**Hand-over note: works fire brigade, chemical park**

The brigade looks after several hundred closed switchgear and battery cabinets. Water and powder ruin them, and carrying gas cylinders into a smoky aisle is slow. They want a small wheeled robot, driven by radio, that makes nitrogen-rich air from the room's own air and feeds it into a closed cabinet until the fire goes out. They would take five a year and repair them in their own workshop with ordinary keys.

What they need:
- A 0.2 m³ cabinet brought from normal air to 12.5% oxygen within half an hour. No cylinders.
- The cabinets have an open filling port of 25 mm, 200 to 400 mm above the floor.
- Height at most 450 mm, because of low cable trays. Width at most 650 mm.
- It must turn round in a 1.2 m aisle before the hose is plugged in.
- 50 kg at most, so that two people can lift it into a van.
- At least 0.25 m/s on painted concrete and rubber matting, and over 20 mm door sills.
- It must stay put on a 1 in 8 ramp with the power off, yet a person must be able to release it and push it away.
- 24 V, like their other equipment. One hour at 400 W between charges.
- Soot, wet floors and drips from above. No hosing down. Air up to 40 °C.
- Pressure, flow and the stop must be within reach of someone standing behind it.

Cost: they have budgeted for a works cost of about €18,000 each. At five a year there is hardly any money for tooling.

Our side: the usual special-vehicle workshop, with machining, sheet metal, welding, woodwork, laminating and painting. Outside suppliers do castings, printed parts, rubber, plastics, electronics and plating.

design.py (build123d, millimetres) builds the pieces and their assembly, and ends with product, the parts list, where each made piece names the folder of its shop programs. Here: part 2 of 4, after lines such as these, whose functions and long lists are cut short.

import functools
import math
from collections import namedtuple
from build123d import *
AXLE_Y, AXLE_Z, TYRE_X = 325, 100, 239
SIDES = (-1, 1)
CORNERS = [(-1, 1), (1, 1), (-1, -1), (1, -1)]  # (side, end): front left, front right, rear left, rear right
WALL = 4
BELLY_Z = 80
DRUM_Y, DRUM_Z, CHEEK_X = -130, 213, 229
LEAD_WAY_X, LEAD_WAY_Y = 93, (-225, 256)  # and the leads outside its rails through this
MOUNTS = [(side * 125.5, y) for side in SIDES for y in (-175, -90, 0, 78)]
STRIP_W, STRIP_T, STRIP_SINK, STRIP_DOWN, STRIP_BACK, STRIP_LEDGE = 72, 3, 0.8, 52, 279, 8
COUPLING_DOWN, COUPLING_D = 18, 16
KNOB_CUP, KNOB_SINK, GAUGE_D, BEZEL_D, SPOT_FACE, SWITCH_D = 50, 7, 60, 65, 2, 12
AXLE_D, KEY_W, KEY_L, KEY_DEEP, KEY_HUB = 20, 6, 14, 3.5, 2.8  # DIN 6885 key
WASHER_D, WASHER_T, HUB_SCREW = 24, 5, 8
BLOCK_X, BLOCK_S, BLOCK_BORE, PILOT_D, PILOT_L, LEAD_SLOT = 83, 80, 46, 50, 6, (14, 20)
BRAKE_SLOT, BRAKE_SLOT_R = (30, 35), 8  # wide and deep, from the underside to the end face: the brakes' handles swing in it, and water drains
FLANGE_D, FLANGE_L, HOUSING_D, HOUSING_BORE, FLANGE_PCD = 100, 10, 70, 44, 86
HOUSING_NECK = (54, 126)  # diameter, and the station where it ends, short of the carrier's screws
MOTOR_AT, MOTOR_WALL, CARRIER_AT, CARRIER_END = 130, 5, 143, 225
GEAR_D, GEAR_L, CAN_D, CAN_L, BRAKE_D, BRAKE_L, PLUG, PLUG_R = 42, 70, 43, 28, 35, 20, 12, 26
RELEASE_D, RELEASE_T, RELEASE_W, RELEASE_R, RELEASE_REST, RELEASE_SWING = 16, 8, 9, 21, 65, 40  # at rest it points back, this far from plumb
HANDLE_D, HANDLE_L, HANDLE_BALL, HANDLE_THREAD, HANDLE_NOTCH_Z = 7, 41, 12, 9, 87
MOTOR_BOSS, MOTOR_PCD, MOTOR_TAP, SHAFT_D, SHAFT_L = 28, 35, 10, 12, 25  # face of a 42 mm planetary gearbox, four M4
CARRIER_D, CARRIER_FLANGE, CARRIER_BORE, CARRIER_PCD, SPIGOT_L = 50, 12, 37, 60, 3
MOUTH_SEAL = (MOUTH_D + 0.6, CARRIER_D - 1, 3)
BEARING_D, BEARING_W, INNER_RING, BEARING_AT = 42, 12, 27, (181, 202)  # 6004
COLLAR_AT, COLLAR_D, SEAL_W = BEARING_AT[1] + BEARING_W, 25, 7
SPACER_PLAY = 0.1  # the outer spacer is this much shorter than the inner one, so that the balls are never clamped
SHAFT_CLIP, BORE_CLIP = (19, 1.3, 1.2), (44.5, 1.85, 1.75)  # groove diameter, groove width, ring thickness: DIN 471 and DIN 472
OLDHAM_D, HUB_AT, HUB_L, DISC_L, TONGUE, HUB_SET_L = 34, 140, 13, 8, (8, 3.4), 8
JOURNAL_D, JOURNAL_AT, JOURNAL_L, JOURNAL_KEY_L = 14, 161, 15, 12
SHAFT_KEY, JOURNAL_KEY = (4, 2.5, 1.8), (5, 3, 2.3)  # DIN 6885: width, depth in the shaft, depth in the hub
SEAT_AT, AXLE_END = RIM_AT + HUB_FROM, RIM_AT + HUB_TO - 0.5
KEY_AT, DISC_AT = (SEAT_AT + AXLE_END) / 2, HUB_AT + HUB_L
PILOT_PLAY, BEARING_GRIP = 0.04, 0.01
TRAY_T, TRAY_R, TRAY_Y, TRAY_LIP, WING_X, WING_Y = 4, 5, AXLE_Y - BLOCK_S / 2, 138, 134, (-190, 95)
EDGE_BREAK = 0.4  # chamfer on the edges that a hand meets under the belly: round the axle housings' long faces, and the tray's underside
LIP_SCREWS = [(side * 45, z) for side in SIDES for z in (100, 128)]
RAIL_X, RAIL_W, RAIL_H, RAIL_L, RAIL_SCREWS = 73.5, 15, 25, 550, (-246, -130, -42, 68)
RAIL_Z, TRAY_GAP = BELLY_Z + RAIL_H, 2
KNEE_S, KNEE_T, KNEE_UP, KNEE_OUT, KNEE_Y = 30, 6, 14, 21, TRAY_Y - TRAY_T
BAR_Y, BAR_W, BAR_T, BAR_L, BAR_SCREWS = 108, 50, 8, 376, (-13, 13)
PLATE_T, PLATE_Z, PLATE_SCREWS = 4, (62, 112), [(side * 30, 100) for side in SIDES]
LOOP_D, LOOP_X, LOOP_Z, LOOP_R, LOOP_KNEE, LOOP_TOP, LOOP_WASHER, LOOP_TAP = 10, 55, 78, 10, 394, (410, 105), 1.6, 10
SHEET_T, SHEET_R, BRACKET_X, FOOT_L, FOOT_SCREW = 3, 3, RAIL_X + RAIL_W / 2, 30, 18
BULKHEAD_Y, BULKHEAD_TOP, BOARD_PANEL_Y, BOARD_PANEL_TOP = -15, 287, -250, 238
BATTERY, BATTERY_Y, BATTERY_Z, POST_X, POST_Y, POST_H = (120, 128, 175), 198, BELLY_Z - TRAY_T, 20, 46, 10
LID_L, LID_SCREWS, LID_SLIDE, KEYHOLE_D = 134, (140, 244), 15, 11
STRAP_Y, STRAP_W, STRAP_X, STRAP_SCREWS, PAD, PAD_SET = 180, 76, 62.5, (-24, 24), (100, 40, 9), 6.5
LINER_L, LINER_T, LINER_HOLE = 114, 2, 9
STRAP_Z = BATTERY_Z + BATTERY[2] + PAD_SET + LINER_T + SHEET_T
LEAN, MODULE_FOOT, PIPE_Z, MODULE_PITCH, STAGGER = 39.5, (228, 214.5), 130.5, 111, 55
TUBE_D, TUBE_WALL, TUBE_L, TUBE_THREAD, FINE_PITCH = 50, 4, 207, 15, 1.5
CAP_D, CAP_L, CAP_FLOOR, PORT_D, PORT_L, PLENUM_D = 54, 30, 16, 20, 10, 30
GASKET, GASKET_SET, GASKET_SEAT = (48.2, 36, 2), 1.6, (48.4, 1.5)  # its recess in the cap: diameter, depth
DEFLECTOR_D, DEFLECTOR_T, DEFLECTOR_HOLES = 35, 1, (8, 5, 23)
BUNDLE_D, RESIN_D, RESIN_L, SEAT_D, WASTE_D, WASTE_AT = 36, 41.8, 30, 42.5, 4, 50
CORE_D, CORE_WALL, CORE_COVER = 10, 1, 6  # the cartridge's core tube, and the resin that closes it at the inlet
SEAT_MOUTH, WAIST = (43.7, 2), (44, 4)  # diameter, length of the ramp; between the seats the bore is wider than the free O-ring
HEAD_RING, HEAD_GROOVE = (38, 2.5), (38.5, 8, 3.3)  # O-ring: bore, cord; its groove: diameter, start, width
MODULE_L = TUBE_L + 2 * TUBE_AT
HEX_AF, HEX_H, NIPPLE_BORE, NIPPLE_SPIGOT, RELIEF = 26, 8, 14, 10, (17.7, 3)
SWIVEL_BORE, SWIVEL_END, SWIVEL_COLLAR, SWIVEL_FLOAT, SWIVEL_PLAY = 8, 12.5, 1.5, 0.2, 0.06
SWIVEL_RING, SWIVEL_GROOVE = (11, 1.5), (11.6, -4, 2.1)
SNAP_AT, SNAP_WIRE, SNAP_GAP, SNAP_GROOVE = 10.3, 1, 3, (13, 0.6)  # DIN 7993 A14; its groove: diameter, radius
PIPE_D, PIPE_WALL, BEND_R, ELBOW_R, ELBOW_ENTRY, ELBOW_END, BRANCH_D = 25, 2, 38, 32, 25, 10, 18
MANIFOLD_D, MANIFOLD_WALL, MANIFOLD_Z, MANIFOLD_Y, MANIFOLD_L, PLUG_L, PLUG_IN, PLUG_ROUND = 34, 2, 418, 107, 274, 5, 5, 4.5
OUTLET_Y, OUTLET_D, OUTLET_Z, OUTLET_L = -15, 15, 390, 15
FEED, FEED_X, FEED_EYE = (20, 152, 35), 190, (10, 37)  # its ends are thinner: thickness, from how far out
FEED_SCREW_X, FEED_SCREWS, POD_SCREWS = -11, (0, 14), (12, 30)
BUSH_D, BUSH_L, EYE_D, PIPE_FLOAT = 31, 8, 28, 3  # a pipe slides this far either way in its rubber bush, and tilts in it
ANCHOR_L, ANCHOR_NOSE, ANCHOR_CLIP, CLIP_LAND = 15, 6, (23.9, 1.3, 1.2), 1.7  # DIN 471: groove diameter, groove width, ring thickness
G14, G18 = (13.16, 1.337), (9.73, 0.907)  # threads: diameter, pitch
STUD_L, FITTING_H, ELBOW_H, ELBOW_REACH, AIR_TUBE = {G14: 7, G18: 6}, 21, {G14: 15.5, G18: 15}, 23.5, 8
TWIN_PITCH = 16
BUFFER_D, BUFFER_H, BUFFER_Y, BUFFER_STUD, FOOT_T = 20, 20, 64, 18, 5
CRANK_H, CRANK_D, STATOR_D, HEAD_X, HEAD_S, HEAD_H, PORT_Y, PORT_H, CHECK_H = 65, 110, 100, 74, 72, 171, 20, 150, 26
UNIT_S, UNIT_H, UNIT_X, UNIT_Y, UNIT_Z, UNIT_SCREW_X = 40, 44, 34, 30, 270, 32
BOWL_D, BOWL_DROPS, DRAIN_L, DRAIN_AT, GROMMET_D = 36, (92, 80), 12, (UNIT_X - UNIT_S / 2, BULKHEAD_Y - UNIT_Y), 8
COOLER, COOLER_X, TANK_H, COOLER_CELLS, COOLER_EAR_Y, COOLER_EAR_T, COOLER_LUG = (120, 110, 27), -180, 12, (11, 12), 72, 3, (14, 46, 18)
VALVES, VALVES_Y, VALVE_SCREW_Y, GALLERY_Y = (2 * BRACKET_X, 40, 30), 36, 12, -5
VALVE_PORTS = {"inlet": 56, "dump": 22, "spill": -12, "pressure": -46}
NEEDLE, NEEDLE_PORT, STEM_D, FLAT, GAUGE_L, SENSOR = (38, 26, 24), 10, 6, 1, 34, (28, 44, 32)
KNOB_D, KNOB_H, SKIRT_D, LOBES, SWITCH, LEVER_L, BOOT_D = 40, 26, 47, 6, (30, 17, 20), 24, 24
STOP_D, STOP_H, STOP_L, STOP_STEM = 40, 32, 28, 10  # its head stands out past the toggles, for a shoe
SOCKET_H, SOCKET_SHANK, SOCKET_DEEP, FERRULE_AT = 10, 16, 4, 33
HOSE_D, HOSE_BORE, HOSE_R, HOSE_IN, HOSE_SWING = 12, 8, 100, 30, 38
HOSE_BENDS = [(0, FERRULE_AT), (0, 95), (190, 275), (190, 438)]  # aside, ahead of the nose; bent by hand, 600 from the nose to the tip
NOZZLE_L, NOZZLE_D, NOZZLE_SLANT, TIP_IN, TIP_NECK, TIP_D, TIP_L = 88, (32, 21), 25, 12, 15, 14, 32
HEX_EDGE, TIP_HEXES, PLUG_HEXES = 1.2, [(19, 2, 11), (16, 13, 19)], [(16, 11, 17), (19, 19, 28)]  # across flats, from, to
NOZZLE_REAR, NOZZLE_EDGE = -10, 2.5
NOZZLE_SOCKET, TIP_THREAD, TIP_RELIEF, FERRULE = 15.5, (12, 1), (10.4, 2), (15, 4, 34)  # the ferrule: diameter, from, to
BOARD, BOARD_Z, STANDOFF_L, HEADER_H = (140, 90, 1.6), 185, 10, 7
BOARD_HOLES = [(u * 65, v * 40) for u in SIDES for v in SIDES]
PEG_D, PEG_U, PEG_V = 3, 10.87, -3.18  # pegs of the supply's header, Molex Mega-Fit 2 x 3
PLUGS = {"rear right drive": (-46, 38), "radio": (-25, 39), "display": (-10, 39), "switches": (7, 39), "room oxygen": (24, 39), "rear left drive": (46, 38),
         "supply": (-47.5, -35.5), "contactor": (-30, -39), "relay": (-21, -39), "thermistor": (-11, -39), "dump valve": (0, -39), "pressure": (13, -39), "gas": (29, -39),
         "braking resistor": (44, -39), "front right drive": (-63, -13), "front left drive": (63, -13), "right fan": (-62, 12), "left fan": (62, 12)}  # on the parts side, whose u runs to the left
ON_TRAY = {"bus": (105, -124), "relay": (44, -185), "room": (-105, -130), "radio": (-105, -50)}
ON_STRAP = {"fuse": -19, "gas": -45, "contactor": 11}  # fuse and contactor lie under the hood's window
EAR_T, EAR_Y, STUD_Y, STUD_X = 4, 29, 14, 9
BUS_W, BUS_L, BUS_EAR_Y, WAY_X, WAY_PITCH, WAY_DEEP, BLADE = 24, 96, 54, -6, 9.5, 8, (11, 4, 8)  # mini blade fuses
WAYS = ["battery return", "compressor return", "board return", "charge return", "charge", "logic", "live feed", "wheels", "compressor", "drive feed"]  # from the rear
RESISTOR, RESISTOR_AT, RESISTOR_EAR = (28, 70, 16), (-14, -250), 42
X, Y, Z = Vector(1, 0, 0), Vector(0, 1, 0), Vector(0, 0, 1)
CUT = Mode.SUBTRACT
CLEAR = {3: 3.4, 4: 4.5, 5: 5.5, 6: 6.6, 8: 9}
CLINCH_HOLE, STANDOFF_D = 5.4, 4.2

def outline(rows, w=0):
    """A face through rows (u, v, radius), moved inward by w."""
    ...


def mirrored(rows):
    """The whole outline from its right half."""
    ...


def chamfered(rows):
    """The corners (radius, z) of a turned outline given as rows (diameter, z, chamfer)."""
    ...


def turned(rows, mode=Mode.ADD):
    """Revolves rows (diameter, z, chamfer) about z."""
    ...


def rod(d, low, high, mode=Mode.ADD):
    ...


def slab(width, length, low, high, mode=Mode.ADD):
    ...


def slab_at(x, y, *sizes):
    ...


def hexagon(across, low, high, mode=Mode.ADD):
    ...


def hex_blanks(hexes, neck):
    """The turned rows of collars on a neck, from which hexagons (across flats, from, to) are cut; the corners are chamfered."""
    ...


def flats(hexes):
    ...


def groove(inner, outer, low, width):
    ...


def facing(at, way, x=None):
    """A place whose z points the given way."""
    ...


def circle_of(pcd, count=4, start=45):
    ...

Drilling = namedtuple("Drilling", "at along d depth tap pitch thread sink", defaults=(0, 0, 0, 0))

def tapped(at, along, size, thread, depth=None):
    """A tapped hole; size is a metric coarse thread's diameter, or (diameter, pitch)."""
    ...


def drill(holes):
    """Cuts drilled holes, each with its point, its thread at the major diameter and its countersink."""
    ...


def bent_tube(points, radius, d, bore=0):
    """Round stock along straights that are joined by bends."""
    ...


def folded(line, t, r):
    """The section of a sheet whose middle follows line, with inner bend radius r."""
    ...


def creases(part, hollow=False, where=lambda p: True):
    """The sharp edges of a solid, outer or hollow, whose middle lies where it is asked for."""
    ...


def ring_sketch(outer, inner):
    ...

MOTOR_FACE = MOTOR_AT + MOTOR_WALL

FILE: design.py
DRIVE_HOUSING = [(HOUSING_BORE, BLOCK_X - PILOT_L, 0.5), (PILOT_D - PILOT_PLAY, BLOCK_X - PILOT_L, 1), (PILOT_D - PILOT_PLAY, BLOCK_X),
                 (FLANGE_D, BLOCK_X, 0.5), (FLANGE_D, BLOCK_X + FLANGE_L, 0.5), (HOUSING_NECK[0], BLOCK_X + FLANGE_L, 1), (*HOUSING_NECK, 1), (HOUSING_D, HOUSING_NECK[1], 0.5), (HOUSING_D, CARRIER_AT, 0.5),
                 (HOUSING_BORE, CARRIER_AT, 0.6), (HOUSING_BORE, MOTOR_FACE), (MOTOR_BOSS + PILOT_PLAY, MOTOR_FACE),
                 (MOTOR_BOSS + PILOT_PLAY, MOTOR_AT, 0.3), (HOUSING_BORE, MOTOR_AT)]
HOUSING_HOLES = ([Drilling((*p, BLOCK_X + FLANGE_L), -Z, CLEAR[6], FLANGE_L + 1) for p in circle_of(FLANGE_PCD)]
                 + [Drilling((*p, MOTOR_FACE), -Z, CLEAR[4], MOTOR_WALL + 1) for p in circle_of(MOTOR_PCD)]
                 + [tapped((*p, CARRIER_AT), -Z, 5, 10) for p in circle_of(CARRIER_PCD, start=0)])
BEARING_CARRIER = [(CARRIER_BORE, CARRIER_AT - SPIGOT_L, 0.5), (HOUSING_BORE - PILOT_PLAY, CARRIER_AT - SPIGOT_L, 0.5), (HOUSING_BORE - PILOT_PLAY, CARRIER_AT),
                   (HOUSING_D, CARRIER_AT, 0.5), (HOUSING_D, CARRIER_AT + CARRIER_FLANGE, 0.5), (CARRIER_D, CARRIER_AT + CARRIER_FLANGE),
                   (CARRIER_D, CARRIER_END, 0.5), (BEARING_D, CARRIER_END, 1), (BEARING_D, BEARING_AT[0]), (CARRIER_BORE, BEARING_AT[0])]
CARRIER_GROOVE = (BEARING_D, BORE_CLIP[0], COLLAR_AT, BORE_CLIP[1])
CARRIER_HOLES = [Drilling((*p, CARRIER_AT), Z, CLEAR[5], CARRIER_FLANGE + 1) for p in circle_of(CARRIER_PCD, start=0)]
SPACER_L = BEARING_AT[1] - BEARING_AT[0] - BEARING_W
BEARING_SPACER = [(CARRIER_BORE, 0), (BEARING_D - 0.2, 0, 0.3), (BEARING_D - 0.2, SPACER_L - SPACER_PLAY, 0.3), (CARRIER_BORE, SPACER_L - SPACER_PLAY)]
INNER_SPACER = [(AXLE_D + 0.1, 0, 0.3), (COLLAR_D, 0, 0.3), (COLLAR_D, SPACER_L, 0.3), (AXLE_D + 0.1, SPACER_L, 0.3)]
STUB_AXLE = [(0, JOURNAL_AT), (JOURNAL_D - 0.03, JOURNAL_AT, 0.5), (JOURNAL_D - 0.03, JOURNAL_AT + JOURNAL_L), (AXLE_D + BEARING_GRIP, JOURNAL_AT + JOURNAL_L, 1),
             (AXLE_D + BEARING_GRIP, COLLAR_AT), (COLLAR_D, COLLAR_AT, 0.3), (COLLAR_D, SEAT_AT, 0.6), (AXLE_D - PILOT_PLAY, SEAT_AT),
             (AXLE_D - PILOT_PLAY, AXLE_END, 0.6), (0, AXLE_END)]
AXLE_GROOVE = (SHAFT_CLIP[0], AXLE_D + 1, BEARING_AT[0] - SHAFT_CLIP[1], SHAFT_CLIP[1])
AXLE_HOLE = tapped((0, 0, AXLE_END), -Z, HUB_SCREW, 17)


def make_drive_housing():
    with BuildPart() as housing:
        turned(DRIVE_HOUSING)
        drill(HOUSING_HOLES)
    return housing.part


def make_bearing_carrier():
    with BuildPart() as carrier:
        turned(BEARING_CARRIER)  # 42 H7 for two 6004 and the seal
        groove(*CARRIER_GROOVE)
        drill(CARRIER_HOLES)
    return carrier.part


def make_bearing_spacer():
    with BuildPart() as spacer:
        turned(BEARING_SPACER)
    return spacer.part


def make_inner_spacer():
    """Stops the inboard bearing's inner ring as it is pressed on, clear of the circlip's groove."""
    with BuildPart() as spacer:
        turned(INNER_SPACER)
    return spacer.part


def make_stub_axle():
    with BuildPart() as axle:
        turned(STUB_AXLE)  # 20 k6 for two 6004
        groove(*AXLE_GROOVE)
        drill([AXLE_HOLE])
        with BuildSketch(Plane((AXLE_D / 2 - KEY_DEEP, 0, KEY_AT), Z, X)):
            SlotOverall(KEY_L, KEY_W)
        extrude(amount=KEY_W, mode=CUT)
        with BuildSketch(Plane((JOURNAL_D / 2 - JOURNAL_KEY[1], 0, JOURNAL_AT), Z, X)):
            SlotCenterToCenter(2 * JOURNAL_KEY_L, JOURNAL_KEY[0])  # the coupling's keyway, open at the end
        extrude(amount=JOURNAL_KEY[0], mode=CUT)
    return axle.part


def make_gearbox():
    with BuildPart() as box:
        turned([(0, -GEAR_L), (GEAR_D, -GEAR_L, 0.4), (GEAR_D, 0, 0.4), (MOTOR_BOSS, 0), (MOTOR_BOSS, 2), (SHAFT_D + 0.2, 2),
                (SHAFT_D + 0.2, -MOTOR_TAP), (0, -MOTOR_TAP)])
        with Locations(*circle_of(MOTOR_PCD)):
            rod(4, -MOTOR_TAP, 0, CUT)
    return box.part


def make_motor(brake=False):
    """A flat brushless motor behind the gearbox, with the lead's socket on top, and the brake on its tail."""
    end = -GEAR_L - CAN_L
    with BuildPart() as motor:
        turned([(0, end), (CAN_D, end, 1), (CAN_D, -GEAR_L), (0, -GEAR_L)])
        slab_at(PLUG_R / 2, 0, PLUG_R, PLUG, -GEAR_L - PLUG, -GEAR_L)
        if brake:
            rod(BRAKE_D, end - BRAKE_L, end)
            rod(RELEASE_D / 2 + 0.1, end - BRAKE_L, end - BRAKE_L + RELEASE_T, CUT)
    return motor.part


HANDLE_SEAT = facing((-RELEASE_R, 0, -RELEASE_T / 2), -X)


def make_brake_lever():
    """Turned down, its cam lifts the brake's armature, opens the release switch and stays there, so that the robot can be pushed."""
    with BuildPart() as lever:
        with BuildSketch():
            Circle(RELEASE_D / 2)
            Rectangle(RELEASE_R, RELEASE_W, align=(Align.MAX, Align.CENTER))
        extrude(amount=-RELEASE_T)
        rod(RELEASE_D / 2, 0, RELEASE_T)
        with Locations(HANDLE_SEAT):
            rod(5, -HANDLE_THREAD - 2, 0, CUT)
    return lever.part


def make_brake_handle():
    """Screwed in after the cartridge; its ball stands in the dark opening under the rear loop bar, and hangs below the axle when released."""
    with BuildPart() as handle:
        turned([(0, -HANDLE_THREAD), (5, -HANDLE_THREAD, 0.5), (5, 0), (HANDLE_D, 0), (HANDLE_D, HANDLE_L), (0, HANDLE_L)])
        with Locations((0, 0, HANDLE_L)):
            Sphere(HANDLE_BALL / 2)
    return handle.part


def key_top(d, key):
    return d / 2 - key[1] + key[0]


def make_motor_shaft():
    with BuildPart() as shaft:
        turned([(0, -MOTOR_TAP), (SHAFT_D, -MOTOR_TAP), (SHAFT_D, SHAFT_L, 0.4), (0, SHAFT_L)])
        with BuildSketch(Plane((0, 0, SHAFT_L - 12), Z, X)):
            SlotOverall(20, SHAFT_KEY[0])  # its key, as sold
        extrude(amount=key_top(SHAFT_D, SHAFT_KEY))
    return shaft.part


def make_coupling_hub(bore, key, across):
    with BuildPart() as hub:
        slab(*((OLDHAM_D, TONGUE[0]) if across else (TONGUE[0], OLDHAM_D)), HUB_L, HUB_L + TONGUE[1])
        rod(OLDHAM_D, 0, 2 * HUB_L, Mode.INTERSECT)
        turned([(bore, 0, 0.3), (OLDHAM_D, 0, 0.3), (OLDHAM_D, HUB_L), (bore, HUB_L)])
        rod(bore, 0, 2 * HUB_L, CUT)
        slab_at((bore / 2 + key[2]) / 2, 0, bore / 2 + key[2], key[0], 0, 2 * HUB_L, CUT)
        with Locations(facing((0, 0, HUB_L / 2), X)):
            rod(4, 0, OLDHAM_D, CUT)
    return hub.part


def make_mouth_seal():
    """Stretched over the carrier, it shuts the barrel's mouth against spray and grit."""
    with BuildPart() as seal:
        extrude(ring_sketch(*MOUTH_SEAL[:2]), MOUTH_SEAL[2])
    return seal.part


def make_coupling_disc():
    with BuildPart() as disc:
        extrude(ring_sketch(OLDHAM_D, JOURNAL_D + 1), DISC_L)
        slab(OLDHAM_D, TONGUE[0], 0, TONGUE[1] + 0.1, CUT)
        slab(TONGUE[0], OLDHAM_D, DISC_L - TONGUE[1] - 0.1, DISC_L, CUT)
    return disc.part


def make_plate(width, length, thickness):
    with BuildPart() as plate:
        slab(width, length, -thickness, 0)
    return plate.part


def make_ring(outer, inner, width):
    with BuildPart() as ring:
        extrude(ring_sketch(outer, inner), width)
    return ring.part


def make_circlip(groove_d, thickness, width, lug, gap):
    """A negative width lies inside its groove's diameter."""
    edge = groove_d / 2 + math.copysign(lug, width) / 2
    with BuildPart() as clip:
        with BuildSketch():
            add(ring_sketch(*sorted((groove_d, groove_d + 2 * width), reverse=True)))
            with PolarLocations(edge, 2, -90 - (angle := math.degrees((gap + lug) / 2 / edge)), 4 * angle):
                Circle(lug / 2 - 0.1)
                Circle(lug / 4.4, mode=CUT)
            with Locations((0, -edge)):
                Rectangle(gap, 3 * lug, mode=CUT)
        extrude(amount=thickness)
    return clip.part


def make_lip_seal():
    with BuildPart() as seal:
        turned([(BEARING_D, 0, 0.5), (BEARING_D, SEAL_W, 0.5), (COLLAR_D + 3, SEAL_W), (COLLAR_D, 2), (COLLAR_D + 3, 0.4), (COLLAR_D + 5, 0.4),
                (COLLAR_D + 5, SEAL_W - 2), (BEARING_D - 4, SEAL_W - 2), (BEARING_D - 4, 0)])
    return seal.part


def make_key():
    with BuildPart() as key:
        with BuildSketch():
            SlotOverall(KEY_L, KEY_W)
        extrude(amount=KEY_W)
    return key.part


# ================================================================ chassis
BLOCK_END = [(PILOT_D + 1.2, 0), (PILOT_D, 0.6), (PILOT_D, PILOT_L + 1), (BLOCK_BORE, PILOT_L + 1)]  # diameter, depth
KNEE_SCREWS = [(side * RAIL_X, RAIL_Z + KNEE_UP) for side in SIDES]
KNEE_HOLES = [Drilling((0, KNEE_T, KNEE_UP), -Y, CLEAR[6], KNEE_T + 1), Drilling((0, KNEE_OUT, KNEE_T), -Z, CLEAR[5], KNEE_T + 1)]
BLOCK_HOLES = ([tapped((side * BLOCK_X, *p), -X * side, 6, 12) for side in SIDES for p in circle_of(FLANGE_PCD)]
               + [tapped((x, -BLOCK_S / 2, z - AXLE_Z), Y, 6, 12, 14) for x, z in LIP_SCREWS + KNEE_SCREWS]
               + [tapped((x, BLOCK_S / 2, z - AXLE_Z), -Y, 6, 12, 14) for x, z in PLATE_SCREWS]
               + [Drilling((side * LOOP_X, BLOCK_S / 2, LOOP_Z - AXLE_Z), -Y, 11, 7) for side in SIDES])
RAIL_TOPS = [BOARD_PANEL_Y + FOOT_SCREW, BULKHEAD_Y + FOOT_SCREW, VALVES_Y + VALVE_SCREW_Y, *[STRAP_Y + y for y in STRAP_SCREWS]]
RAIL_HOLES = ([tapped((0, y, 0), Z, 5, 11) for y in RAIL_SCREWS + LID_SCREWS]
              + [tapped((0, y, RAIL_H), -Z, 5, 12) for y in RAIL_TOPS + [end * (KNEE_Y - KNEE_OUT) for end in SIDES]]
              + [tapped((0, DRUM_Y + end * BUFFER_Y, RAIL_H), -Z, 6, BUFFER_STUD + 2, RAIL_H + 1) for end in SIDES]
              + [Drilling((0, BAR_Y + y, RAIL_H), -Z, CLEAR[5], RAIL_H + 1) for y in BAR_SCREWS])
BAR_HOLES = ([tapped((side * RAIL_X, y, BAR_T), -Z, 5, BAR_T + 2) for side in SIDES for y in BAR_SCREWS]
             + [Drilling((side * (FEED_X + FEED_SCREW_X), side * y, BAR_T), -Z, CLEAR[5], BAR_T + 1) for side in SIDES for y in FEED_SCREWS])
TRAY_EARS = ([(x, y + end * (BUS_EAR_Y if name == "bus" else EAR_Y)) for name, (x, y) in ON_TRAY.items() for end in SIDES]
             + [(RESISTOR_AT[0] + side * RESISTOR_EAR, RESISTOR_AT[1]) for side in SIDES])
STRAP_EARS = [(x, end * EAR_Y) for x in ON_STRAP.values() for end in SIDES]
TRAY_LINE = [(y * (TRAY_Y - TRAY_T / 2), z) for y, z in ((-1, TRAY_LIP), (-1, BELLY_Z - TRAY_T / 2), (1, BELLY_Z - TRAY_T / 2), (1, TRAY_LIP))]
STRAP_HALF = [(BRACKET_X, SHEET_T / 2), (STRAP_X, SHEET_T / 2), (STRAP_X, STRAP_Z - RAIL_Z - SHEET_T / 2)]
STRAP_HOLES = ([Drilling((side * RAIL_X, y, SHEET_T), -Z, CLEAR[5], SHEET_T + 1) for side in SIDES for y in STRAP_SCREWS]
               + [Drilling((*at, STRAP_Z - RAIL_Z), -Z, CLINCH_HOLE, SHEET_T + 1) for at in STRAP_EARS])
LOOP_FOOT = AXLE_Y + BLOCK_S / 2 + PLATE_T + LOOP_WASHER
LOOP_LINE = mirrored([(LOOP_X, 0, 0), (LOOP_X, LOOP_KNEE - LOOP_FOOT, 0), (LOOP_X, LOOP_TOP[0] - LOOP_FOOT, LOOP_TOP[1] - LOOP_Z)])
LOOP_HOLES = [tapped((side * LOOP_X, 0, 0), Y, 6, LOOP_TAP, LOOP_TAP + 2) for side in SIDES]


def make_axle_housing():
    """Its +y faces the robot's end."""
    rows = [(d, depth - BLOCK_X) for d, depth in BLOCK_END]
    with BuildPart() as block:
        Box(2 * BLOCK_X, BLOCK_S, BLOCK_S)
        slab(2 * BLOCK_X, LEAD_SLOT[0], LEAD_SLOT[1], BLOCK_S, CUT)  # a cartridge slides out with its lead plugged in
        with BuildSketch(Plane.XY.offset(BRAKE_SLOT[1] - BLOCK_S / 2)), Locations((0, BLOCK_S / 2)):
            RectangleRounded(BRAKE_SLOT[0], BLOCK_S + 2 * BRAKE_SLOT_R, BRAKE_SLOT_R)
        extrude(amount=-BLOCK_S, mode=CUT)
        chamfer(creases(block.part, where=lambda p: max(abs(p.Y), abs(p.Z)) > BLOCK_S / 2 - EDGE_BREAK), EDGE_BREAK)
        bore = [(0, -BLOCK_X), *rows, *[(d, -z) for d, z in rows[::-1]], (0, BLOCK_X)]
        revolve(outline([(z, d / 2) for d, z in bore]), Axis.X, mode=CUT)
        drill(BLOCK_HOLES)
    return block.part


def make_tray():
    """The lower edges of its sides and of the battery's opening are broken after bending; that chamfer isn't drawn"""
    with BuildPart() as tray:
        extrude(Plane.YZ * folded(TRAY_LINE, TRAY_T, TRAY_R), WING_X, both=True)
        edge, rear, front = LEAD_WAY_X - TRAY_GAP, LEAD_WAY_Y[0] + TRAY_GAP, LEAD_WAY_Y[1] - TRAY_GAP
        plan = [(BLOCK_X, -TRAY_Y), (BLOCK_X, rear, -3), (edge, rear, 4), (edge, WING_Y[0], -6), (WING_X, WING_Y[0], 8),
                (WING_X, WING_Y[1], 8), (edge, WING_Y[1], -6), (edge, front, 4), (BLOCK_X, front, -3), (BLOCK_X, TRAY_Y)]
        extrude(outline(mirrored(plan)), TRAY_LIP, mode=Mode.INTERSECT)
        with BuildSketch(), Locations((0, BATTERY_Y)):
            RectangleRounded(BATTERY[0] + 1.5, BATTERY[1] + 1.5, 6)  # locates the battery, which comes in from below
        extrude(amount=BELLY_Z, mode=CUT)
        with Locations(*[(side * RAIL_X, y) for side in SIDES for y in (*RAIL_SCREWS, *LID_SCREWS, *[BAR_Y + v for v in BAR_SCREWS])]):
            rod(CLEAR[5], 0, BELLY_Z, CUT)
        with Locations(*MOUNTS):
            rod(CLEAR[6], 0, BELLY_Z, CUT)  # wide, for the printed shell's M5 inserts
        with Locations(DRAIN_AT):
            rod(GROMMET_D, 0, BELLY_Z, CUT)
        with Locations(*TRAY_EARS):
            rod(CLINCH_HOLE, 0, BELLY_Z, CUT)
        with Locations(*[facing((x, 0, z), Y) for x, z in LIP_SCREWS + KNEE_SCREWS]):
            rod(CLEAR[6], -TRAY_Y, TRAY_Y, CUT)
    return tray.part


def make_rail():
    with BuildPart() as rail:
        slab(RAIL_W, RAIL_L, 0, RAIL_H)
        drill(RAIL_HOLES)
    return rail.part


def make_knee():
    """Carries an axle housing's moment past the tray's bend into the rail."""
    with BuildPart() as knee:
        extrude(Plane.YZ * outline([(0, 0), (KNEE_S, 0), (KNEE_S, KNEE_T), (KNEE_T, KNEE_T), (KNEE_T, KNEE_S), (0, KNEE_S)]), RAIL_W / 2, both=True)
        drill(KNEE_HOLES)
    return knee.part


def battery_lid_sketch():
    """It hangs by keyholes on its loosened screws, and carries the battery until it is slid forward."""
    with BuildSketch() as flat:
        RectangleRounded(2 * BLOCK_X, LID_L, 6)
        with Locations(*[(side * RAIL_X, y - BATTERY_Y - LID_SLIDE / 2) for side in SIDES for y in LID_SCREWS]):
            SlotCenterToCenter(LID_SLIDE, CLEAR[5], rotation=90, mode=CUT)
            with Locations((0, -LID_SLIDE / 2)):
                Circle(KEYHOLE_D / 2, mode=CUT)
    return flat.sketch


def make_battery_lid():
    with BuildPart() as lid:
        extrude(battery_lid_sketch(), SHEET_T)
    return lid.part


def make_cross_bar():
    with BuildPart() as bar:
        slab(BAR_L, BAR_W, 0, BAR_T)
        drill(BAR_HOLES)
    return bar.part


def end_plate_sketch():
    with BuildSketch() as flat:
        with Locations((0, sum(PLATE_Z) / 2 - AXLE_Z)):
            RectangleRounded(2 * BLOCK_X, PLATE_Z[1] - PLATE_Z[0], 4)
        with Locations(*[(x, z - AXLE_Z) for x, z in PLATE_SCREWS + [(side * LOOP_X, LOOP_Z) for side in SIDES]]):
            Circle(CLEAR[6] / 2, mode=CUT)
    return flat.sketch


def make_end_plate():
    with BuildPart() as plate:
        extrude(end_plate_sketch(), PLATE_T)
    return plate.part


def rear_plate_sketch():
    """An end plate with a notch for the brakes' handles."""
    plain = end_plate_sketch()
    with BuildSketch() as flat:
        add(plain)
        with Locations((0, PLATE_Z[0] - AXLE_Z)):
            RectangleRounded(BRAKE_SLOT[0], 2 * (HANDLE_NOTCH_Z - PLATE_Z[0]), 3, mode=CUT)
    return flat.sketch


def make_rear_plate():
    with BuildPart() as plate:
        extrude(rear_plate_sketch(), PLATE_T)
    return plate.part


def make_loop_bar():
    with BuildPart() as bar:
        add(bent_tube(LOOP_LINE, LOOP_R, LOOP_D))
        drill(LOOP_HOLES)
    return bar.part


def upright_line(top):
    return [(FOOT_L, SHEET_T / 2), (SHEET_T / 2, SHEET_T / 2), (SHEET_T / 2, top - RAIL_Z)]


def upright(top, holes):
    """An angle that stands across the rails, foot forward; holes are rows (x, height above the floor, diameter)."""
    with BuildPart() as angle:
        extrude(Plane.YZ * folded(upright_line(top), SHEET_T, SHEET_R), BRACKET_X, both=True)
        fillet(angle.edges().filter_by(Axis.Y).group_by(Axis.Z)[-1], 8)
        with Locations(*[(side * RAIL_X, FOOT_SCREW) for side in SIDES]):
            rod(CLEAR[5], 0, SHEET_T, CUT)
        for x, z, d in holes:
            with Locations(facing((x, 0, z - RAIL_Z), Y)):
                rod(d, 0, SHEET_T, CUT)
    return angle.part


def make_bulkhead():
    return upright(BULKHEAD_TOP, [(UNIT_X + side * UNIT_SCREW_X, UNIT_Z, CLEAR[5]) for side in SIDES])


def make_board_panel():
    return upright(BOARD_PANEL_TOP, [(u, BOARD_Z + v, STANDOFF_D) for u, v in BOARD_HOLES])


def make_battery_strap():
    with BuildPart() as strap:
        extrude(Plane.XZ * folded(mirrored(STRAP_HALF), SHEET_T, SHEET_R), STRAP_W / 2, both=True)
        drill(STRAP_HOLES)
    return strap.part


def liner_sketch():
    """Insulates the strap: the posts of a battery that is put in the wrong way round stop on it, and the lid won't go on."""
    with BuildSketch() as flat:
        RectangleRounded(LINER_L, STRAP_W, 3)
        with Locations(*STRAP_EARS):
            Circle(LINER_HOLE / 2, mode=CUT)
    return flat.sketch


def make_strap_liner():
    with BuildPart() as liner:
        extrude(liner_sketch(), LINER_T)
    return liner.part


def pad_sketch():
    with BuildSketch() as flat:
        RectangleRounded(*PAD[:2], 3)
    return flat.sketch


def make_battery_pad():
    with BuildPart() as pad:
        extrude(pad_sketch(), PAD[2])
    return pad.part


# ================================================================ membrane arch
SOCKET_YS = [end * MODULE_PITCH / 2 for end in SIDES]
UP_MODULE = Z.rotate(Axis.Y, -LEAN)

FOOT = Vector(MODULE_FOOT[0], 0, MODULE_FOOT[1])
COLLAR_TOP = -HEX_H - SWIVEL_FLOAT
BEND_TOP = COLLAR_TOP - SWIVEL_COLLAR
ANCHOR_AT = -FEED_EYE[0] - PIPE_FLOAT - ANCHOR_CLIP[1] - CLIP_LAND  # the end of a leg, from the feed block's face
LOWER_LINE = [FOOT + UP_MODULE * BEND_TOP, FOOT - UP_MODULE * ((FOOT.Z - PIPE_Z) / UP_MODULE.Z), Vector(FEED_X + ANCHOR_AT + ANCHOR_NOSE, 0, PIPE_Z)]
BRANCH, CROWN = X.rotate(Axis.Y, -ELBOW_ENTRY), Vector(0, 0, MANIFOLD_Z)
ELBOW_LINE = [FOOT + UP_MODULE * (MODULE_L + HEX_H), FOOT + UP_MODULE * ((CROWN - FOOT).cross(BRANCH).Y / UP_MODULE.cross(BRANCH).Y), CROWN + BRANCH * ELBOW_END]
FLANKS = [Pos(0, BAR_Y) * Rot(0, 0, turn) * Pos(0, STAGGER / 2) for turn in (0, 180)]  # right, left
LEGS = [flank * Pos(0, y) for flank in FLANKS for y in SOCKET_YS]
TUBE_BORE = TUBE_D - 2 * TUBE_WALL
TUBE_END = [(WAIST[0], RESIN_L + WAIST[1]), (SEAT_D, RESIN_L), (SEAT_D, SEAT_MOUTH[1]), (SEAT_MOUTH[0], 0), (TUBE_D, 0, 1)]
MODULE_TUBE = TUBE_END + [(d, TUBE_L - z, *chamfer) for d, z, *chamfer in TUBE_END[::-1]]
WASTE_HOLE = Drilling((-TUBE_D / 2, 0, WASTE_AT), X, WASTE_D, 2 * TUBE_WALL)  # lets the oxygen-rich waste out
RECESS_TOP = CAP_FLOOR + GASKET_SEAT[1]
MODULE_CAP = [(PORT_D, 0, 0.3), (CAP_D, 0, 1), (CAP_D, CAP_L, 0.5), (TUBE_D, CAP_L, 0.3), (TUBE_D, RECESS_TOP), (GASKET_SEAT[0], RECESS_TOP), (GASKET_SEAT[0], CAP_FLOOR),
              (DEFLECTOR_D + 0.4, CAP_FLOOR), (DEFLECTOR_D + 0.4, CAP_FLOOR - DEFLECTOR_T), (PLENUM_D, CAP_FLOOR - DEFLECTOR_T), (PLENUM_D, PORT_L), (PORT_D, PORT_L)]
CAP_RELIEF = (TUBE_D - 2, TUBE_D + 0.4, RECESS_TOP, RELIEF[1])
SPIGOT_D = PIPE_D - 2 * PIPE_WALL - 0.25
NIPPLE = [(NIPPLE_BORE, -HEX_H - NIPPLE_SPIGOT), (SPIGOT_D, -HEX_H - NIPPLE_SPIGOT, 0.5), (SPIGOT_D, -HEX_H), (HEX_AF + 4.2, -HEX_H, 2), (HEX_AF + 4.2, 0, 2),
          (PORT_D, 0), (PORT_D, PORT_L, 1), (NIPPLE_BORE, PORT_L)]
NIPPLE_RELIEF = (RELIEF[0], PORT_D + 1, 0, RELIEF[1])
SWIVEL_NUT = [(NIPPLE_BORE, -HEX_H, 0.6), *NIPPLE[3:-1], (NIPPLE_BORE, PORT_L, 0.5)]
SWIVEL_D = NIPPLE_BORE - SWIVEL_PLAY
SWIVEL_STEM = [(SWIVEL_BORE, BEND_TOP - NIPPLE_SPIGOT), (SPIGOT_D, BEND_TOP - NIPPLE_SPIGOT, 0.5), (SPIGOT_D, BEND_TOP), (PIPE_D, BEND_TOP), (PIPE_D, COLLAR_TOP, 0.3),
               (SWIVEL_D, COLLAR_TOP), (SWIVEL_D, SWIVEL_END, 0.6), (SWIVEL_BORE, SWIVEL_END)]
STEM_GROOVE = (SWIVEL_GROOVE[0], NIPPLE_BORE, *SWIVEL_GROOVE[1:])
PIPE_ANCHOR = [(0, 0), (PIPE_D, 0, 0.5), (PIPE_D, ANCHOR_NOSE), (SPIGOT_D, ANCHOR_NOSE), (SPIGOT_D, ANCHOR_L, 0.5), (0, ANCHOR_L)]
ANCHOR_THREAD = tapped((0, 0, 0), Z, G18, 8, ANCHOR_L + 1)
ANCHOR_GROOVE = (ANCHOR_CLIP[0], PIPE_D + 1, CLIP_LAND, ANCHOR_CLIP[1])
MANIFOLD_BORE = MANIFOLD_D - 2 * MANIFOLD_WALL
MANIFOLD_HOLES = ([Drilling(at, (Vector(0, at.Y, 0) - at).normalized(), BRANCH_D, 9)
                   for at in ((Pos(0, -MANIFOLD_Y) * leg * Pos(BRANCH * (MANIFOLD_D / 2))).position for leg in LEGS)]
                  + [Drilling((0, OUTLET_Y - MANIFOLD_Y, -MANIFOLD_D / 2), Z, OUTLET_D + 0.1, 8)])
MANIFOLD_PLUG = outline([*chamfered([(0, -PLUG_IN), (MANIFOLD_BORE - 0.3, -PLUG_IN, 0.5), (MANIFOLD_BORE - 0.3, 0), (MANIFOLD_D, 0)]),
                         (MANIFOLD_D / 2, PLUG_L, PLUG_ROUND), (0, PLUG_L)])
OUTLET_BOSS = [(0, 0), (OUTLET_D, 0, 0.5), (OUTLET_D, OUTLET_L, 0.5), (0, OUTLET_L)]
OUTLET_HOLE = tapped((0, 0, 0), Z, G18, 8, OUTLET_L + 1)
FEED_SOCKET = [(BUSH_D + 1, 0), (BUSH_D, 0.5), (BUSH_D, BUSH_L), (EYE_D, BUSH_L), (EYE_D, FEED[0])]  # diameter, depth
FEED_HOLES = ([tapped((FEED_SCREW_X, y - STAGGER / 2, -FEED[2] / 2), Z, 5, 10) for y in FEED_SCREWS]
              + [tapped((FEED_SCREW_X, y, -FEED[2] / 2), Z, 4, 10) for y in POD_SCREWS])
POD_GRIP = 8


def make_module_tube():
    with BuildPart() as tube:
        turned(MODULE_TUBE)  # M50 x 1.5 at both ends
        drill([WASTE_HOLE])
    return tube.part


def make_module_cap():
    with BuildPart() as cap:
        turned(MODULE_CAP)  # M50 x 1.5, tightened a quarter turn past touching its gasket, and M20 x 1.5
        groove(*CAP_RELIEF)
    return cap.part


def make_gasket():
    with BuildPart() as gasket:
        extrude(ring_sketch(*GASKET[:2]), GASKET[2])
    return gasket.part


def deflector_sketch():
    """Keeps the jet off the fibre ends"""
    count, d, pcd = DEFLECTOR_HOLES
    with BuildSketch() as flat:
        Circle(DEFLECTOR_D / 2)
        with PolarLocations(pcd / 2, count):
            Circle(d / 2, mode=CUT)
    return flat.sketch


def make_deflector():
    with BuildPart() as disc:
        extrude(deflector_sketch(), DEFLECTOR_T)
    return disc.part


def make_fibre_bundle():
    """A cartridge as sold: the fibres are potted in a resin head at each end, which is then cut back to open their bores"""
    root, start, width = HEAD_GROOVE
    with BuildPart() as bundle:
        rod(BUNDLE_D, 0, TUBE_L)
        for low, seal in ((0, start), (TUBE_L - RESIN_L, TUBE_L - start - width)):
            rod(RESIN_D, low, low + RESIN_L)
            groove(root, SEAT_D, seal, width)
        rod(CORE_D, CORE_COVER, TUBE_L, CUT)
        with Locations(*circle_of(BUNDLE_D - 14, 12)):
            rod(4, 0, TUBE_L, CUT)
    return bundle.part


def make_cartridge_core():
    """Potted in both heads with the fibres, which lie round it: it holds the heads apart against the air's pressure"""
    with BuildPart() as core:
        extrude(ring_sketch(CORE_D, CORE_D - 2 * CORE_WALL), TUBE_L - CORE_COVER)
    return core.part


def make_nipple():
    with BuildPart() as nipple:
        turned(NIPPLE)  # M20 x 1.5, set in thread sealant
        hexagon(HEX_AF, -HEX_H - NIPPLE_SPIGOT, PORT_L, Mode.INTERSECT)
        groove(*NIPPLE_RELIEF)
    return nipple.part


def make_swivel_nut():
    """Turns on its stem, so that the bend stands still while it is screwed in, and can be aimed at its socket afterwards."""
    with BuildPart() as nut:
        turned(SWIVEL_NUT)  # M20 x 1.5, set in thread sealant
        hexagon(HEX_AF, -HEX_H, PORT_L, Mode.INTERSECT)
        groove(*NIPPLE_RELIEF)
    return nut.part


def make_swivel_stem():
    with BuildPart() as stem:
        turned(SWIVEL_STEM)
        groove(*STEM_GROOVE)
        with Locations((0, 0, SNAP_AT)):
            Torus(SNAP_GROOVE[0] / 2 + SNAP_GROOVE[1], SNAP_GROOVE[1], mode=CUT)
    return stem.part


def make_snap_ring():
    with BuildPart() as ring:
        Torus((SNAP_GROOVE[0] + SNAP_WIRE) / 2, SNAP_WIRE / 2)
        slab_at(NIPPLE_BORE / 2, 0, NIPPLE_BORE, SNAP_GAP, -SNAP_WIRE, SNAP_WIRE, CUT)
    return ring.part


def make_pipe_anchor():
    """Brazed into a bend's end, it takes the feed tube's fitting, so that no seal depends on where the leg lands; a circlip keeps it in its eye"""
    with BuildPart() as anchor:
        turned(PIPE_ANCHOR)
        groove(*ANCHOR_GROOVE)
        drill([ANCHOR_THREAD])  # G1/8
    return anchor.part


def make_lower_bend():
    return bent_tube(LOWER_LINE, BEND_R, PIPE_D, PIPE_D - 2 * PIPE_WALL)


def make_elbow():
    with BuildPart() as elbow:
        add(bent_tube(ELBOW_LINE, ELBOW_R, PIPE_D, PIPE_D - 2 * PIPE_WALL))
        with Locations(facing(CROWN, Y)):
            rod(MANIFOLD_D, -PIPE_D, PIPE_D, CUT)  # saddle
    return elbow.part


def make_manifold():
    with BuildPart() as tube:
        extrude(Plane.XZ * ring_sketch(MANIFOLD_D, MANIFOLD_BORE), MANIFOLD_L / 2, both=True)
        drill(MANIFOLD_HOLES)
    return tube.part


def make_manifold_plug():
    with BuildPart() as plug:
        revolve(Plane.XZ * MANIFOLD_PLUG, Axis.Z)
    return plug.part


def make_outlet_boss():
    with BuildPart() as boss:
        turned(OUTLET_BOSS)
        drill([OUTLET_HOLE])  # G1/8
    return boss.part


def make_feed_block():
    """Carries the ends of two lower bends in rubber bushes"""
    with BuildPart() as block:
        Box(*FEED, align=(Align.MAX, Align.CENTER, Align.CENTER))
        for end, y in zip(SIDES, SOCKET_YS):
            slab_at(-FEED_EYE[0] - FEED[0] / 2, end * (FEED_EYE[1] + FEED[1] / 2), FEED[0], FEED[1], -FEED[2], FEED[2], CUT)
            section = outline([(0, y), *[(-depth, y + d / 2) for d, depth in FEED_SOCKET], (-FEED[0], y)])
            revolve(section, Axis((0, y, 0), X), mode=CUT)
        drill(FEED_HOLES)
    return block.part


def make_o_ring(bore, cord):
    with BuildPart() as ring:
        Torus((bore + cord) / 2, cord / 2)
    return ring.part


# ================================================================ air plant
VALVE_HOLES = ([tapped((side * VALVES[0] / 2, GALLERY_Y, VALVES[2] / 2), -X * side, G14, 10, 13) for side in SIDES]
               + [Drilling((side * VALVES[0] / 2, GALLERY_Y, VALVES[2] / 2), -X * side, 10, VALVES[0] / 2 + 1) for side in SIDES]
               + [tapped((x, GALLERY_Y, VALVES[2]), -Z, G14, 9, VALVES[2] / 2) for x in VALVE_PORTS.values()]
               + [Drilling((side * RAIL_X, VALVE_SCREW_Y, VALVES[2]), -Z, CLEAR[5], VALVES[2] + 1) for side in SIDES])
FEET = [(side * RAIL_X, end * BUFFER_Y) for side, end in CORNERS]
INTAKE = facing((HEAD_S / 2 - HEAD_X, 0, PORT_H), X)
RELIEF_PORT, DELIVERY = (facing((HEAD_X + HEAD_S / 2, end * PORT_Y, PORT_H), X, Z) for end in SIDES)  # on one pressure gallery, facing the right cheek
COOLER_IN, COOLER_OUT = (facing((0, end * (COOLER[1] / 2 + TANK_H), COOLER[2] / 2), Y * end, Z) for end in (1, -1))
UNIT_IN, UNIT_OUT = (facing((side * UNIT_S, -UNIT_Y, 0), X * side, Y) for side in SIDES)
UNIT_GAUGE = facing((UNIT_S / 2, -UNIT_Y, UNIT_H / 2), Z, -Y)
NEEDLE_PORTS = [facing((side * NEEDLE_PORT, NEEDLE[1] / 2, -WALL - NEEDLE[2] / 2), Y, Z) for side in SIDES]
SENSOR_PORTS = [facing((0, end * SENSOR[1] / 2, SENSOR[2] - 12), Y * end, X) for end in SIDES]
GAUGE_PORT, SOCKET_PORT = facing((0, 0, -GAUGE_L), -Z, Y), facing((0, 0, -SOCKET_SHANK), -Z, X)
PORT_DEEP = 9


def ports(places, size):
    with Locations(*places):
        rod(size[0], -PORT_DEEP, 0, CUT)


def stud(size):
    turned([(0, -STUD_L[size]), (size[0], -STUD_L[size], 0.7), (size[0], 0), (0, 0)])


def make_cooler():
    """Flat tubes and fins between two tanks; the face toward the fan lies on z = 0. The air goes in on top and out below, so that its water goes along."""
    (width, height, depth), (across, up) = COOLER, COOLER_CELLS
    with BuildPart() as cooler:
        with BuildSketch():
            RectangleRounded(width, height + 2 * TANK_H, 4)
            with GridLocations((width - 2) / across, height / up, across, up):
                Rectangle(8, 8, mode=CUT)
        extrude(amount=depth)
        for side in SIDES:
            with BuildSketch(), Locations((side * COOLER_EAR_Y, 0)):
                RectangleRounded(2 * COOLER_EAR_Y - width + 2, 16, 1)
                Circle(CLEAR[4] / 2, mode=CUT)
            extrude(amount=COOLER_EAR_T)
        ports([COOLER_IN, COOLER_OUT], G14)
    return cooler.part


def make_valve_block():
    with BuildPart() as block:
        slab(*VALVES[:2], 0, VALVES[2])
        drill(VALVE_HOLES)  # G1/4 ports on one gallery
    return block.part


def make_compressor():
    """Two rocking pistons on one motor; the feet stand on z = 0."""
    inner = HEAD_X - HEAD_S / 2
    with BuildPart() as unit:
        for side in SIDES:
            with Locations(facing((0, 0, CRANK_H), X * side, Z)):
                rod(STATOR_D, 0, inner)
                rod(CRANK_D, inner, inner + HEAD_S)
                rod(CRANK_D - 16, inner + HEAD_S - 6, inner + HEAD_S, CUT)
            slab_at(side * RAIL_X, 0, BUFFER_D, 2 * BUFFER_Y + BUFFER_D, 0, FOOT_T)
            slab_at(side * RAIL_X, 0, BUFFER_D, BUFFER_Y, 0, CRANK_H)
            with Locations((side * HEAD_X, 0)):
                rod(HEAD_S - 12, CRANK_H + 48, HEAD_H - 36)
                slab(HEAD_S, HEAD_S, HEAD_H - 36, HEAD_H)
                with Locations(*[(x, -14) for x in range(-27, 28, 9)]):
                    slab(4, HEAD_S - 28, HEAD_H - 7, HEAD_H, CUT)  # fins
        with Locations(*[facing((0, end * 28, PORT_H), X) for end in SIDES]):
            rod(12, -inner, inner)  # the heads' cross pipes
        with Locations(*FEET):
            rod(CLEAR[6], 0, FOOT_T, CUT)
        ports([INTAKE, RELIEF_PORT, DELIVERY], G14)
    return unit.part


def make_buffer():
    with BuildPart() as buffer:
        turned([(0, -BUFFER_STUD), (6, -BUFFER_STUD, 0.6), (6, 0), (BUFFER_D, 0), (BUFFER_D, BUFFER_H), (6, BUFFER_H),
                (6, BUFFER_H + BUFFER_STUD, 0.6), (0, BUFFER_H + BUFFER_STUD)])
    return buffer.part


def make_screw_in(size, across, body, through=False):
    """A valve, filter or sensor on a stud and a hexagon; body is rows (diameter, z, chamfer) above it."""
    with BuildPart() as unit:
        stud(size)
        hexagon(across, 0, body[0][1])
        turned([(0, body[0][1]), *body, (0, body[-1][1])])
        rod(5, -STUD_L[size], body[-1][1] if through else 0, CUT)
        if through:
            ports([Pos(0, 0, body[-1][1])], size)
    return unit.part


def make_fitting(size):
    across, body = (16, 13.8) if size == G14 else (14, 13.8)
    with BuildPart() as fitting:
        stud(size)
        hexagon(across, 0, 5.5)
        turned([(0, 0), (body, 0), (body, FITTING_H - 2.5, 0.6), (AIR_TUBE + 4, FITTING_H - 2.5), (AIR_TUBE + 4, FITTING_H), (0, FITTING_H)])
        rod(size[0] / 2 - 0.6, -STUD_L[size], FITTING_H, CUT)
        rod(AIR_TUBE + 0.2, 2.5, FITTING_H, CUT)
    return fitting.part


def make_elbow_fitting(size):
    """Its tube goes in from +x."""
    with BuildPart() as fitting:
        stud(size)
        hexagon(16 if size == G14 else 13, 0, 5)
        rod(14, 5, ELBOW_H[size])
        with Locations(facing((0, 0, ELBOW_H[size]), X)):
            rod(15, -7.5, ELBOW_REACH - 2.5)
            rod(AIR_TUBE + 4, 0, ELBOW_REACH)
            rod(5.6, -3, ELBOW_REACH, CUT)
            rod(AIR_TUBE + 0.2, 5, ELBOW_REACH, CUT)
        rod(5, -STUD_L[size], ELBOW_H[size], CUT)
    return fitting.part


def make_twin_elbow():
    """Its two tubes go in from +x."""
    height = ELBOW_H[G14]
    with BuildPart() as fitting:
        stud(G14)
        hexagon(16, 0, 5)
        rod(14, 5, height)
        with BuildSketch(Plane((-7.5, 0, height), Y, X)):
            SlotCenterToCenter(TWIN_PITCH, 15)
        extrude(amount=ELBOW_REACH + 5)
        with Locations(*[facing((0, side * TWIN_PITCH / 2, height), X) for side in SIDES]):
            rod(AIR_TUBE + 4, 0, ELBOW_REACH)
            rod(5.6, -3, ELBOW_REACH, CUT)
            rod(AIR_TUBE + 0.2, 5, ELBOW_REACH, CUT)
        slab(5, TWIN_PITCH, height - 2, height + 2, CUT)
        rod(4.6, -STUD_L[G14], height, CUT)
    return fitting.part


def make_air_set():
    """Water separator and fine filter in a row; the wall bracket lies on y = 0. Both bowls drop clear by their own length."""
    with BuildPart() as unit:
        slab_at(0, -UNIT_Y / 2, 2 * UNIT_S, UNIT_Y, -10, 10)
        for side, drop in zip(SIDES, BOWL_DROPS):
            with Locations((side * UNIT_S / 2, -UNIT_Y)):
                slab(UNIT_S, UNIT_S, -UNIT_H / 2, UNIT_H / 2)
                rod(BOWL_D, -drop, 0)
        with Locations((-UNIT_S / 2, -UNIT_Y)):
            rod(BOWL_D / 3, -BOWL_DROPS[0] - DRAIN_L, 0)
        ports([UNIT_IN, UNIT_OUT], G14)
        ports([UNIT_GAUGE], G18)
        with Locations(*[facing((side * UNIT_SCREW_X, 0, 0), -Y) for side in SIDES]):
            rod(5, 0, 11, CUT)
    return unit.part


# ================================================================ controls, hose and nozzle
def make_needle_valve():
    with BuildPart() as valve:
        slab(*NEEDLE[:2], -WALL - NEEDLE[2], -WALL)
        rod(COUPLING_D, -WALL, 7)
        rod(STEM_D + 0.1, -WALL - 6, 7, CUT)
        ports(NEEDLE_PORTS, G18)
    return valve.part


def make_valve_stem():
    with BuildPart() as stem:
        turned([(0, -WALL - 6), (STEM_D, -WALL - 6), (STEM_D, KNOB_H - 4, 0.4), (0, KNOB_H - 4)])
        slab_at(STEM_D / 2, 0, 2 * FLAT, STEM_D, 10, KNOB_H, CUT)
    return stem.part


def make_knob():
    with BuildPart() as knob:
        with BuildSketch(Plane.XY.offset(KNOB_SINK + 5)) as star:
            Circle(KNOB_D / 2)
            with PolarLocations(KNOB_D / 2 + 5, LOBES):
                Circle(9, mode=CUT)
            fillet(star.vertices(), 2)
        extrude(amount=KNOB_H - KNOB_SINK - 5)
        chamfer(knob.edges().group_by(Axis.Z)[-1], 1)
        turned([(26, 1), (SKIRT_D, 1), (SKIRT_D, KNOB_SINK, 1), (28, KNOB_SINK + 3), (28, KNOB_SINK + 6), (0, KNOB_SINK + 6), (0, 8), (26, 8)])
        with BuildSketch():
            Circle(STEM_D / 2)
        extrude(amount=10.5, mode=CUT)
        with BuildSketch():
            Circle(STEM_D / 2)
            split(bisect_by=Plane.YZ.offset(STEM_D / 2 - FLAT), keep=Keep.BOTTOM)
        extrude(amount=KNOB_H - 4, mode=CUT)
    return knob.part


def make_panel_nut(d, across, height):
    with BuildPart() as nut:
        hexagon(across, 0, height)
        rod(d, 0, height, CUT)
    return nut.part


def make_gauge():
    with BuildPart() as gauge:
        turned([(0, -GAUGE_L), (18, -GAUGE_L), (18, -24), (GAUGE_D, -24, 1), (GAUGE_D, 0), (BEZEL_D, 0), (BEZEL_D, 3, 1), (GAUGE_D - 1, 3, 0.5),
                (GAUGE_D - 1, -3), (0, -3)])
        ports([GAUGE_PORT], G18)
    return gauge.part


def make_dial():
    with BuildPart() as dial:
        rod(GAUGE_D - 1, -3, 0)
    return dial.part


def make_switch():
    with BuildPart() as switch:
        slab(SWITCH[1], SWITCH[0], -WALL - SWITCH[2], -WALL)
        rod(SWITCH_D, -WALL, 8)
        turned([(0, -3), (6.1, -3), (6.1, 3), (9.5, 8), (0, 8)], CUT)
    return switch.part


def make_switch_lever():
    with BuildPart() as lever:
        Sphere(3)
        rod(4, 0, LEVER_L - 8)
    return lever.part


def make_lever_cap():
    with BuildPart() as cap:
        turned([(0, 10), (7, 10), (9, LEVER_L - 10), (0, LEVER_L - 10)])
        with Locations((0, 0, LEVER_L - 6.5)):
            Sphere(6.5)
        rod(4, 0, LEVER_L - 8, CUT)
    return cap.part


def make_switch_nut():
    with BuildPart() as nut:
        hexagon(17, 2, 7)
        turned([(SWITCH_D, 0), (BOOT_D, 0), (BOOT_D, 2.5, 1), (16, 2.5), (16, 8, 0.5), (SWITCH_D, 8)])
        rod(SWITCH_D, 0, 8, CUT)
    return nut.part


def make_stop_button():
    """Put in from outside, and held by a panel nut behind the wall"""
    with BuildPart() as button:
        turned([(0, -STOP_L), (COUPLING_D, -STOP_L, 0.6), (COUPLING_D, 0), (BOOT_D, 0), (BOOT_D, 12, 1), (0, 12)])
        rod(STOP_STEM + 0.1, -6, 12, CUT)
    return button.part


def make_stop_head():
    """Pushed in, it latches; turned, it comes out again. Its stroke isn't drawn"""
    with BuildPart() as head:
        turned([(0, -6), (STOP_STEM, -6), (STOP_STEM, 18), (STOP_D, 18, 1), (STOP_D, STOP_H, 5), (0, STOP_H)])
    return head.part


def make_nose_socket():
    with BuildPart() as socket:
        hexagon(22, -STRIP_T, 4)
        turned([(0, -SOCKET_SHANK), (COUPLING_D, -SOCKET_SHANK, 0.6), (COUPLING_D, 0), (18, 0), (18, 5), (21, 5, 0.6), (21, SOCKET_H, 1), (0, SOCKET_H)])
        rod(10, -SOCKET_DEEP, SOCKET_H, CUT)
        rod(6, -SOCKET_SHANK, 0, CUT)
        ports([SOCKET_PORT], G18)
    return socket.part


def make_hose_plug():
    with BuildPart() as plug:
        turned([(6, -SOCKET_DEEP), (9.9, -SOCKET_DEEP, 1), (9.9, PLUG_HEXES[0][1]), *hex_blanks(PLUG_HEXES, TIP_NECK)[1:-1], (10, PLUG_HEXES[-1][2]), (10, FERRULE_AT - 1),
                (15, FERRULE_AT - 1, 0.5), (15, FERRULE_AT + 12, 0.5), (HOSE_D, FERRULE_AT + 12), (HOSE_D, FERRULE_AT), (6, FERRULE_AT)])
        flats(PLUG_HEXES)
    return plug.part


HOSE_SIDE = X.rotate(Axis.Z, HOSE_SWING)
HOSE_LINE = [HOSE_SIDE * aside + Z * ahead for aside, ahead in HOSE_BENDS]


def make_hose():
    return bent_tube(HOSE_LINE, HOSE_R, HOSE_D, HOSE_BORE)


def make_hose_fitting():
    """Its ferrule is crimped on the hose, over a barbed insert; the barbs are left out"""
    d, low, high = FERRULE
    with BuildPart() as fitting:
        turned([(HOSE_D, low), (d, low, 0.5), (d, high, 0.5), (G18[0], high), (G18[0], high + STUD_L[G18], 0.7), (6, high + STUD_L[G18]),
                (6, low), (HOSE_BORE, low, 0.4), (HOSE_BORE, HOSE_IN), (HOSE_D, HOSE_IN)])
    return fitting.part


NOZZLE_PORT = tapped((0, 0, FERRULE[2]), Z, G18, STUD_L[G18] + 2, NOZZLE_L)
NOZZLE_MOUTH = tapped((0, 0, NOZZLE_L), -Z, TIP_THREAD, TIP_IN + 2)
NOZZLE_SECTION = outline([(NOZZLE_PORT.d / 2, FERRULE[2]), (NOZZLE_SOCKET / 2, FERRULE[2]), (NOZZLE_SOCKET / 2, NOZZLE_REAR), ((NOZZLE_D[0] + 1) / 2, NOZZLE_REAR),
                          (NOZZLE_D[1] / 2, NOZZLE_L, NOZZLE_EDGE), (NOZZLE_PORT.d / 2, NOZZLE_L)])


def make_nozzle():
    """All metal, since it is held at the flame; it is screwed on the hose's fitting, and shields the hose's end."""
    with BuildPart() as nozzle:
        revolve(Plane.XZ * NOZZLE_SECTION, Axis.Z)
        split(bisect_by=Plane.XY.rotated((NOZZLE_SLANT, 0, 0)), keep=Keep.TOP)
        fillet(nozzle.faces().filter_by(GeomType.PLANE).sort_by(Axis.Z)[0].outer_wire().edges(), NOZZLE_EDGE)
        rod(NOZZLE_PORT.tap, FERRULE[2], FERRULE[2] + NOZZLE_PORT.thread, CUT)  # G1/8
        drill([NOZZLE_MOUTH])  # M12 x 1
    return nozzle.part


NOZZLE_TIP = [(HOSE_BORE, -TIP_IN), (TIP_THREAD[0], -TIP_IN, 0.7), (TIP_THREAD[0], 0), (TIP_NECK, 0), *hex_blanks(TIP_HEXES, TIP_NECK)[:-1], (TIP_D, TIP_HEXES[-1][2]),
              (TIP_D, TIP_L, 1), (HOSE_BORE, TIP_L)]
TIP_GROOVE = (TIP_RELIEF[0], TIP_THREAD[0] + 1, -TIP_RELIEF[1], TIP_RELIEF[1])


def make_nozzle_tip():
    with BuildPart() as tip:
        turned(NOZZLE_TIP)  # M12 x 1
        groove(*TIP_GROOVE)
        flats(TIP_HEXES)
    return tip.part


# ================================================================ electrics
def make_control_board():
    with BuildPart() as board:
        with BuildSketch():
            RectangleRounded(*BOARD[:2], 3)
            with Locations(*BOARD_HOLES):
                Circle(1.6, mode=CUT)
            with Locations(PLUGS["supply"]), Locations(*[(side * PEG_U, PEG_V) for side in SIDES]):
                Circle(PEG_D / 2, mode=CUT)
        extrude(amount=BOARD[2])
    return board.part


def make_battery():
    with BuildPart() as battery:
        slab(*BATTERY[:2], 0, BATTERY[2])
        fillet(battery.edges().filter_by(Axis.Z), 6)
        with Locations(*[(side * POST_X, POST_Y) for side in SIDES]):
            rod(14, BATTERY[2], BATTERY[2] + 3)
            rod(6, BATTERY[2], BATTERY[2] + POST_H)
    return battery.part


def make_eared(width, height, studs=(), gas=False, length=SENSOR[1], ear=EAR_Y):
    """A case on two screw ears, with terminal studs on top."""
    with BuildPart() as unit:
        with BuildSketch():
            SlotOverall(2 * ear + 12, 12, rotation=90)
            with Locations((0, -ear), (0, ear)):
                Circle(CLEAR[4] / 2, mode=CUT)
        extrude(amount=EAR_T)
        with BuildSketch():
            RectangleRounded(width, length, 3)
        extrude(amount=height)
        for at in studs:
            with Locations(at):
                rod(5, height, height + 7)
        if gas:
            ports(SENSOR_PORTS, G18)
    return unit.part


def way_y(way):
    return (WAYS.index(way) - (len(WAYS) - 1) / 2) * WAY_PITCH
